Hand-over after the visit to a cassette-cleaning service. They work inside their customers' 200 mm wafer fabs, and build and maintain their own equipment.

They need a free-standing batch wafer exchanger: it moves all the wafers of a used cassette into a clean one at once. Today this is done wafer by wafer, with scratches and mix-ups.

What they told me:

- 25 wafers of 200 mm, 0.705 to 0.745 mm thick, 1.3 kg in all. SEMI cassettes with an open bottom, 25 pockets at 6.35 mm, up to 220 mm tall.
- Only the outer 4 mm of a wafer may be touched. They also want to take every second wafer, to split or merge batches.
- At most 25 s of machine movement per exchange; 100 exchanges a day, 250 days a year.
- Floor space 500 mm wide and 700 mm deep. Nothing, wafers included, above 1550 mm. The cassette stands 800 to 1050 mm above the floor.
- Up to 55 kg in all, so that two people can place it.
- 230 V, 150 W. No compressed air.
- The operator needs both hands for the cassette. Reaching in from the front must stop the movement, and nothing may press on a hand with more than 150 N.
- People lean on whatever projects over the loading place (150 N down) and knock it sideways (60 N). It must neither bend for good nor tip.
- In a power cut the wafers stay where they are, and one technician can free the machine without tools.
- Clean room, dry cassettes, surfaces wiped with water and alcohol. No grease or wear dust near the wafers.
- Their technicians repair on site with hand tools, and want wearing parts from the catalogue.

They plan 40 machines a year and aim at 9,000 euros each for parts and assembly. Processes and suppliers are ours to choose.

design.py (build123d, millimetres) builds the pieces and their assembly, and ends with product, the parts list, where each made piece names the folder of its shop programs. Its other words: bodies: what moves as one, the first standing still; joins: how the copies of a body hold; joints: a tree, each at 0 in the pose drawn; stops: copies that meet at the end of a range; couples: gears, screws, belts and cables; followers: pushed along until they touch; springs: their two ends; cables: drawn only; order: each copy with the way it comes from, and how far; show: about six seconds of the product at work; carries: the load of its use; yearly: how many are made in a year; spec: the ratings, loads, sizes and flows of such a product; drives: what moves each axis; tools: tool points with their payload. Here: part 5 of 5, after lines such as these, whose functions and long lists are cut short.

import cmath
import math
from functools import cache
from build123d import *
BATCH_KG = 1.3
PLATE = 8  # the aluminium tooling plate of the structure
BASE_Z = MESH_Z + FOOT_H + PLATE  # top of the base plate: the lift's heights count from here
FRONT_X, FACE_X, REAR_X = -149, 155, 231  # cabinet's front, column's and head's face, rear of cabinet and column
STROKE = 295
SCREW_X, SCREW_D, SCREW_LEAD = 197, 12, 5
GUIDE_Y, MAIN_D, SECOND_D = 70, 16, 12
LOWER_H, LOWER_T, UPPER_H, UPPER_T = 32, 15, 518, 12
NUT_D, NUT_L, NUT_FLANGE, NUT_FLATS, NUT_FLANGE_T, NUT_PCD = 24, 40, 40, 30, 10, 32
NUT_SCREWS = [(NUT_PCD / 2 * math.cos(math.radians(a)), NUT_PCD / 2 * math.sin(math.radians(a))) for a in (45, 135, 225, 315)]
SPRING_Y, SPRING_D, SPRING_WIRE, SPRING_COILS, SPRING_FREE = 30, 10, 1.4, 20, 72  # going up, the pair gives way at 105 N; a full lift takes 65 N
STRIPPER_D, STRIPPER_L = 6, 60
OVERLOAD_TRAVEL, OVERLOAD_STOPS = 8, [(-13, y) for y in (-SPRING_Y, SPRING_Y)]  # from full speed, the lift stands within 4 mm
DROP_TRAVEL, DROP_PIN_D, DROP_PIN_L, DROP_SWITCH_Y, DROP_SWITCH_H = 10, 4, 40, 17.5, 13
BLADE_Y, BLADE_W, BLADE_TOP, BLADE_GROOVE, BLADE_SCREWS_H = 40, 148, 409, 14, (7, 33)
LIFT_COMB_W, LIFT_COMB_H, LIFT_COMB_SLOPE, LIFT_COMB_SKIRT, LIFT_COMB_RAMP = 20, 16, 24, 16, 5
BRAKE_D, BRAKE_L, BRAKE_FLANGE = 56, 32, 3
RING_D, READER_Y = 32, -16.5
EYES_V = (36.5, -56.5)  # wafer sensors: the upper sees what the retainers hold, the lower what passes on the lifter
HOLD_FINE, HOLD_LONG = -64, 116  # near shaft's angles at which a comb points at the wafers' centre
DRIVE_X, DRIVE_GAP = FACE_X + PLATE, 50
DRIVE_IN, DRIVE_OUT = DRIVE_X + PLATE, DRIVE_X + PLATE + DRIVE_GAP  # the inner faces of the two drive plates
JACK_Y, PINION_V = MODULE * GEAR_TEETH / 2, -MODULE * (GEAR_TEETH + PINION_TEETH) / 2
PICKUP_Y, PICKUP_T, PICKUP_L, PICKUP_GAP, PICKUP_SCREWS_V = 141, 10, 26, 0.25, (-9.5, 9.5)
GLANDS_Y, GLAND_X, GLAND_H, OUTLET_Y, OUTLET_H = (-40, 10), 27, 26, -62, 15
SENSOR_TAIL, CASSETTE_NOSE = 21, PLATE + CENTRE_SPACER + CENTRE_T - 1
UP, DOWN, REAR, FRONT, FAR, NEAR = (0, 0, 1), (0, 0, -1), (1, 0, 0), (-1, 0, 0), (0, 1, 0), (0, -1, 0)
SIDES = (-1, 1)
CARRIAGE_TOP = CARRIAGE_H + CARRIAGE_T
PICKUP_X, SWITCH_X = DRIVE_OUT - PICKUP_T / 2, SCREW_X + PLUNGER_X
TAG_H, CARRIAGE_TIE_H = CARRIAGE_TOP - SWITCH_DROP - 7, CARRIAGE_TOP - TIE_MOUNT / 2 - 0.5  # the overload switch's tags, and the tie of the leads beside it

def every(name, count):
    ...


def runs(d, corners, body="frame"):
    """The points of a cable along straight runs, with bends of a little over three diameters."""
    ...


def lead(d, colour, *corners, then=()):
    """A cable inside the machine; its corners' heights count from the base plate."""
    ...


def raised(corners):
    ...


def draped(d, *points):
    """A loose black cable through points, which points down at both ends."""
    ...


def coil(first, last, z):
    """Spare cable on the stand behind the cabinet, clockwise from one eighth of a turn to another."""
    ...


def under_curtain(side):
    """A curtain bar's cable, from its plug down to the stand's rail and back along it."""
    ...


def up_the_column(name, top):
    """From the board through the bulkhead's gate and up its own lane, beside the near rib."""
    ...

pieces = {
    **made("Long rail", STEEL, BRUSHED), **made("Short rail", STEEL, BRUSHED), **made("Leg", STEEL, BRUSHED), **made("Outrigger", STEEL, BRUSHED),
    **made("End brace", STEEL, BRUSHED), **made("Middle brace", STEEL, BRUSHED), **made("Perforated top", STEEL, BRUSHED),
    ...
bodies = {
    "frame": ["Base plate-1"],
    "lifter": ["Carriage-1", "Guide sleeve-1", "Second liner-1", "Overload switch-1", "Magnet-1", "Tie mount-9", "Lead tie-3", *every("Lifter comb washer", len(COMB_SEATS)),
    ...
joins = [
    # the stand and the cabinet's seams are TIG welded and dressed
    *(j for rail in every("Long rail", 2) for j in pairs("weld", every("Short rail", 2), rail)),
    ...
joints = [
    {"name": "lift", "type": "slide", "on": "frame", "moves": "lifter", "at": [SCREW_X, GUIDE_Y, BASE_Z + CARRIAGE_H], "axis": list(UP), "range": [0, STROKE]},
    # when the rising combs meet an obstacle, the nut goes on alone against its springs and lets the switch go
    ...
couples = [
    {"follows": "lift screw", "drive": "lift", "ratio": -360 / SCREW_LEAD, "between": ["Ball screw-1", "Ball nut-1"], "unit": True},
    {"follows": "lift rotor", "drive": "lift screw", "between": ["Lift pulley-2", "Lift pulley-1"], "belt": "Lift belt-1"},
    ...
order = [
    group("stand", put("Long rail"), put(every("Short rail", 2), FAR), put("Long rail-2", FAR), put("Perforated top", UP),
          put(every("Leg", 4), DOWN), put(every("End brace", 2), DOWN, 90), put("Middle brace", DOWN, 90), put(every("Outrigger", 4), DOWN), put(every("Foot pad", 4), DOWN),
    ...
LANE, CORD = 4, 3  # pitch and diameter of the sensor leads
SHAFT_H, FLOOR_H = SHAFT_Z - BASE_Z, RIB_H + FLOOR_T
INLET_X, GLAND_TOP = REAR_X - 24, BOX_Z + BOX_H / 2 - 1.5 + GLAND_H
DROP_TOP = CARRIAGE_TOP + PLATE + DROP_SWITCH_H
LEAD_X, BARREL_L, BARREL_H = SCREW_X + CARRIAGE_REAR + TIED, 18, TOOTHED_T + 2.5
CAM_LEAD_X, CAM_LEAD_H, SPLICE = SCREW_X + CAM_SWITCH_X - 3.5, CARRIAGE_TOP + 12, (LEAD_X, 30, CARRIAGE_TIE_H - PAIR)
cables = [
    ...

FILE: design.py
    *({"d": 1.2, "finish": f"{colour} plastic", "through": runs(1.2, raised([SPLICE, (SWITCH_X, y + 20, TAG_H - dip), (SWITCH_X, y, TAG_H - dip), (SWITCH_X, y, TAG_H - 2)]), "lifter")}
      for colour, y, dip in (("brown", -8, 11), ("blue", 0.8, 8))),
    {"d": 2, "finish": "grey plastic", "through": runs(2, raised([(LEAD_X, 42, SPLICE[2] + CORD / 2), (LEAD_X, 42, CARRIAGE_TOP)]), "lifter")  # a loose bow to the drop switch
     + runs(2, raised([(SCREW_X + 16, DROP_SWITCH_Y + 12, DROP_TOP + 28), (SCREW_X, DROP_SWITCH_Y, DROP_TOP + 28), (SCREW_X, DROP_SWITCH_Y, DROP_TOP)]), "sprung plate")},
    lead(CORD, "grey", *up_the_column("encoder", UPPER_H - 5), (SCREW_X - 12, -GUIDE_Y, UPPER_H - 5), (SCREW_X - 12, READER_Y - 25, UPPER_H - 5)),
    lead(CORD, "black", *up_the_column("brake", UPPER_H + UPPER_T + 20), (SCREW_X, -60, UPPER_H + UPPER_T + 20), (SCREW_X, -BRAKE_D / 2 - 4, UPPER_H + UPPER_T + 20)),
    lead(CORD, "grey", *up_the_column("upper eye", FLOOR_H + 18), (270, -60, FLOOR_H + 18), (270, -60, SHAFT_H + EYES_V[0]), (215, 0, SHAFT_H + EYES_V[0]), (DRIVE_X + SENSOR_TAIL, 0, SHAFT_H + EYES_V[0])),
    lead(CORD, "grey", *up_the_column("lower eye", SHAFT_H + EYES_V[1]), (191, -60, SHAFT_H + EYES_V[1]), (205, 0, SHAFT_H + EYES_V[1]), (DRIVE_X + SENSOR_TAIL, 0, SHAFT_H + EYES_V[1])),
    lead(CORD, "grey", *up_the_column("near angle", FLOOR_H + 18), (PICKUP_X, 5 - PICKUP_Y, FLOOR_H + 18), (PICKUP_X, 5 - PICKUP_Y, SHAFT_H - PICKUP_L / 2)),
    lead(CORD, "grey", *up_the_column("far angle", FLOOR_H + 7), (195, 120, FLOOR_H + 7), (PICKUP_X, PICKUP_Y - 5, FLOOR_H + 7), (PICKUP_X, PICKUP_Y - 5, SHAFT_H - PICKUP_L / 2)),
    lead(CORD, "black", *up_the_column("retainer", FLOOR_H + 7), (199, 115, FLOOR_H + 7), (DRIVE_OUT + 12.5, 115, SHAFT_H + PINION_V), (DRIVE_OUT + 12.5, JACK_Y + 70.5, SHAFT_H + PINION_V)),
    draped(6, *under_curtain(-1), (235, -165, 471), (282, -132, 469), (326, -74, 469), (334, -10, 469), *coil(4, 24, 469), (408, 10, 512), (390, -32, 530), (367, -40, 572),
           (337, -40, 615), (320, -40, 676), (313, -40, 744), (300, -40, 795), (278, -40, 816), (261, -40, 802), (REAR_X + GLAND_X, GLANDS_Y[0], GLAND_TOP)),
    draped(6, *under_curtain(1), (280, 178, 474), *coil(6, 24, 480), (400, 35, 520), (373, 10, 535), (340, 10, 580), (320, 10, 646), (317, 10, 709), (309, 10, 767),
           (297, 10, 794), (278, 10, 806), (262, 10, 796), (REAR_X + GLAND_X, GLANDS_Y[1], GLAND_TOP)),
]

product = {
    "name": "Batch wafer exchanger, 200 mm, on its stand",
    "yearly": 40,
    "pieces": pieces, "bodies": bodies, "joins": joins, "joints": joints, "couples": couples, "order": order, "cables": cables,
    "stops": [{"joint": "lift", "at": 0, "between": ["Main liner-1", "Buffer-1"]}, {"joint": "lift", "at": STROKE, "between": ["Main liner-2", "Buffer-2"]},
              {"joint": "overload", "at": 0, "between": ["Nut plate-1", "Carriage-1"]}, {"joint": "overload", "at": OVERLOAD_TRAVEL, "between": ["Nut plate-1", "Stop screw-1"]},
              {"joint": "drop", "at": 0, "between": ["Ball nut-1", "Nut plate-1"]}, {"joint": "drop", "at": -DROP_TRAVEL, "between": ["Ball nut-1", "Nut stop screw-1"]}],
    "springs": [{"copy": f"Overload spring-{k}", "from": ["sprung plate", [SCREW_X, s * SPRING_Y, BASE_Z + CARRIAGE_TOP + PLATE]],
                 "to": ["lifter", [SCREW_X, s * SPRING_Y, BASE_Z + CARRIAGE_TOP + STRIPPER_L]]} for k, s in enumerate(SIDES, 1)]
               + [{"copy": f"Drop spring-{k}", "from": ["sprung plate", [SCREW_X + x, y, BASE_Z + CARRIAGE_TOP - DROP_PIN_L]],
                   "to": ["nut", [SCREW_X + x, y, BASE_Z + CARRIAGE_TOP - NUT_FLANGE_T]]} for k, (x, y) in enumerate(NUT_SCREWS[::2], 1)],
    "followers": [{"joint": "plunger", "between": ["Switch plunger-1", "Switch setting screw-1"], "toward": 1},
                  {"joint": "drop plunger", "between": ["Drop plunger-1", "Ball nut-1"], "toward": -1},
                  {"joint": "cam plunger", "between": ["Cam plunger-1", "Cam sleeve-1"], "toward": 1}],
    # lift: the driver is set to 1.4 A, for 0.55 N m standing and 0.36 N m at 960 rpm, through a 5 mm lead
    "drives": [{"joint": "lift", "by": ["Stepper-1", "Stepper shaft-1"], "rated": 400, "peak": 600, "speed": 80, "brake": True},
               {"joint": "near retainer", "by": ["Gear motor-1", "Gear motor shaft-1"], "rated": 0.9, "peak": 1.8, "speed": 72, "brake": True}],
    # a held batch wedges between the fine combs, and presses each along its own plane
    "carries": [{"on": every("Lifter comb", 2), "newtons": round(9.81 * BATCH_KG)},
                {"on": every("Fine comb", 2), "newtons": round(9.81 * BATCH_KG / math.cos(math.radians(HOLD_FINE)))}],
    "tools": [{"on": "Lifter comb-1", "at": [0, -BLADE_Y, BASE_Z + BLADE_TOP + LIFT_COMB_H], "payload_kg": BATCH_KG}],
    # one exchange: lift, hold, park for the new cassette, take over, open, lower
    "show": [{"move": {"lift": STROKE}, "seconds": 1.3}, {"move": {"near retainer": HOLD_FINE}, "seconds": 0.6}, {"move": {"lift": 0}, "seconds": 1.3},
             {"move": {"lift": STROKE}, "seconds": 1.3}, {"move": {"near retainer": 0}, "seconds": 0.6}, {"move": {"lift": 0}, "seconds": 1.3}],
    "spec": {"grams": 48000, "volts": 230, "watts": 150,
             "loads": [{"on": "Crossbar-1", "newtons": 150, "way": list(DOWN)}, {"on": "Crossbar-1", "newtons": 60, "way": list(FAR)}]},  # a hand leans on the frame, or knocks it
}
